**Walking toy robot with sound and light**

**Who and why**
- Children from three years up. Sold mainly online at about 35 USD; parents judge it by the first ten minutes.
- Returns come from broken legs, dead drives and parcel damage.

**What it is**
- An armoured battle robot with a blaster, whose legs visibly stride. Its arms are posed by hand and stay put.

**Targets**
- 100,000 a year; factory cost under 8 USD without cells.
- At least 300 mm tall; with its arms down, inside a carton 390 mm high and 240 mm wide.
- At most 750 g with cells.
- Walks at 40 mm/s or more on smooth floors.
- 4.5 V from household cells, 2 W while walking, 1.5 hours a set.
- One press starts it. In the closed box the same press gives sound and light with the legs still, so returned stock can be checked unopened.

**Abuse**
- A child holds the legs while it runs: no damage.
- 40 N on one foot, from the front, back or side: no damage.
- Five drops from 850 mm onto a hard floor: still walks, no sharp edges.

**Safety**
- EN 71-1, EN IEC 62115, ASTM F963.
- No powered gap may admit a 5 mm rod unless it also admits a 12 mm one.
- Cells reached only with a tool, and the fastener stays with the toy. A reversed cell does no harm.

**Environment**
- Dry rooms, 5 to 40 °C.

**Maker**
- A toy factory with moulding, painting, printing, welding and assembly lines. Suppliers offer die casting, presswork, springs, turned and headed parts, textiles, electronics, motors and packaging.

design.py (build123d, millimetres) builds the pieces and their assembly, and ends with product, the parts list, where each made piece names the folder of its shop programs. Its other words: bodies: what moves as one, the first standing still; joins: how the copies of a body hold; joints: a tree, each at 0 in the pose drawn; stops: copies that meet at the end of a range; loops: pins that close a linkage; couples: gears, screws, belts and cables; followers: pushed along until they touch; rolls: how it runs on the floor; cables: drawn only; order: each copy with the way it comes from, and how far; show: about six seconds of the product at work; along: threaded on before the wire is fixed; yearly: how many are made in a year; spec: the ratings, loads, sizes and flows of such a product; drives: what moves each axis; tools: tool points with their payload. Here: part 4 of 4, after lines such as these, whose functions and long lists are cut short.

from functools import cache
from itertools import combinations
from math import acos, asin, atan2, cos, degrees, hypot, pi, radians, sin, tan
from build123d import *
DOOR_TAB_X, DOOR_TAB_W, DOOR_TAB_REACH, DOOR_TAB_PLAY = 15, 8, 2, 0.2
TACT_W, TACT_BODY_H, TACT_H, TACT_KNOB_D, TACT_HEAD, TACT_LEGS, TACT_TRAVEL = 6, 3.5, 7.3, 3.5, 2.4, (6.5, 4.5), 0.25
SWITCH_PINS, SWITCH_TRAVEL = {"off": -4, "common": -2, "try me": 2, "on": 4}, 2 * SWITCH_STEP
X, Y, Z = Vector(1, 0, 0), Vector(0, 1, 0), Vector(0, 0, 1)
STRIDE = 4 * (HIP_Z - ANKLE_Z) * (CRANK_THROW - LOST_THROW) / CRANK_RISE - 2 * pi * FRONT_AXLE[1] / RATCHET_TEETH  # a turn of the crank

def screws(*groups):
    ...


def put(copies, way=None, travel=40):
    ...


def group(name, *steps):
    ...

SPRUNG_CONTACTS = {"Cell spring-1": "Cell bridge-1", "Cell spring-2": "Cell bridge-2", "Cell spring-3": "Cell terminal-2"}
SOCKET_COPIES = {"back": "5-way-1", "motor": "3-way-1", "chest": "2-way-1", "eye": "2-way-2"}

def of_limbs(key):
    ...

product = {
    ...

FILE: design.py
    "order": [
        group("motor", put(["Motor-1", "Motor shaft-1"]), put("Motor pinion-1", -Z)),
        group("clutch", put("Clutch hub-1"), put("Crankshaft-1", X, 60), put("Output gear-1", -X), put("Clutch spring-1", -X), put("Spring collar-1", -X)),
        group(
            "gearbox", put("Gearbox right-1"), put(["Hip rod-1", "Link rod-1"], -X, 100), put([f"Gear pin-{n}" for n in (1, 2, 3)], X),
            put("Crown gear-1", X), put("Compound gear-1", X), put("Compound gear-2", X), put("@motor", X), put("@clutch", X, 60),
            put("Gearbox left-1", X, 60), put(screws("gearbox"), X), put("Crank-1", X), put("Crank-2", -X),
        ),
        *of_limbs("order"),
        group("chassis", put("@gearbox"), put("@left leg", X, 60), put("Hip clip-1", Z), put("@right leg", -X, 60), put("Hip clip-2", Z)),
        group("helmet back", put("Helmet back-1"), put("LED-2", -Y)),
        group("head", put("Helmet front-1"), put("Visor-1", Y), put("@helmet back", Y), put(screws("helmet"), Y)),
        group("board", put("Board-1"), put([f"Socket {copy}" for copy in SOCKET_COPIES.values()], Y), put(["Tactile switch-1", "Tactile switch plunger-1"], -Y),
            put("Belly button-1", -Y)),
        *(group(f"sprung {contact}", put(contact), put(spring, Z if contact == "Cell bridge-2" else -Z))
            for spring, contact in SPRUNG_CONTACTS.items()),
        group(
            "back", put("Torso back-1"), put("Door nut-1", -Y, 60), put("Speaker-1", -Y, 60), put(["Slide switch-1", "Slide switch lever-1"], -Y, 60),
            put("Cell terminal-1", Y), *(put(f"@sprung {contact}", Y) for contact in SPRUNG_CONTACTS.values()),
        ),
        put("Torso front-1"), put("Chest lens-1", -Y), put("Chest ring-1", -Y), put("LED-1", Y, 50), put("@board", Y, 50), put(screws("board"), Y, 50),
        put("@chassis", Y, 100), put("@head", Y, 60), put("@left arm", Y, 170), put("@right arm", Y, 200),
        put([f"Plug {copy}" for copy in SOCKET_COPIES.values()], Y, 60), put("@back", Y, 60), put(screws("torso"), Y, 60),
        put([f"Cell-{n}" for n in (1, 2, 3)], Y), {"put": ["Battery door-1"], "path": [[0, 0, DOOR_TAB_REACH + 0.2], [0, 20, 0]]},
        put("Door screw-1", Y),
    ],
    "show": [  # the motor works the legs alone: the arms are set by hand
        {"move": {"switch": SWITCH_TRAVEL, "button": TACT_TRAVEL}, "seconds": 0.3},
        {"light": True, "move": {"button": 0}, "seconds": 0.3},
        {"move": {"crank": 720, "roll": 2 * STRIDE}, "seconds": 2, "steady": True},
        {"move": {"right shoulder": 35, "left shoulder": -30, "right elbow": -35, "left elbow": -20}, "seconds": 1},
        {"move": {"crank": 1440, "roll": 4 * STRIDE}, "seconds": 2, "steady": True},
        {"move": {"right shoulder": 20, "left shoulder": 60, "right elbow": 10, "left elbow": -45}, "seconds": 1},
    ],
    "spec": {"size": [210, None, 350], "grams": 660, "volts": 4.5, "watts": 2},
}
for name in ("Torso back", "Chest ring", "Cell terminal", "Cell bridge"):
    product["pieces"][name]["set"] = True
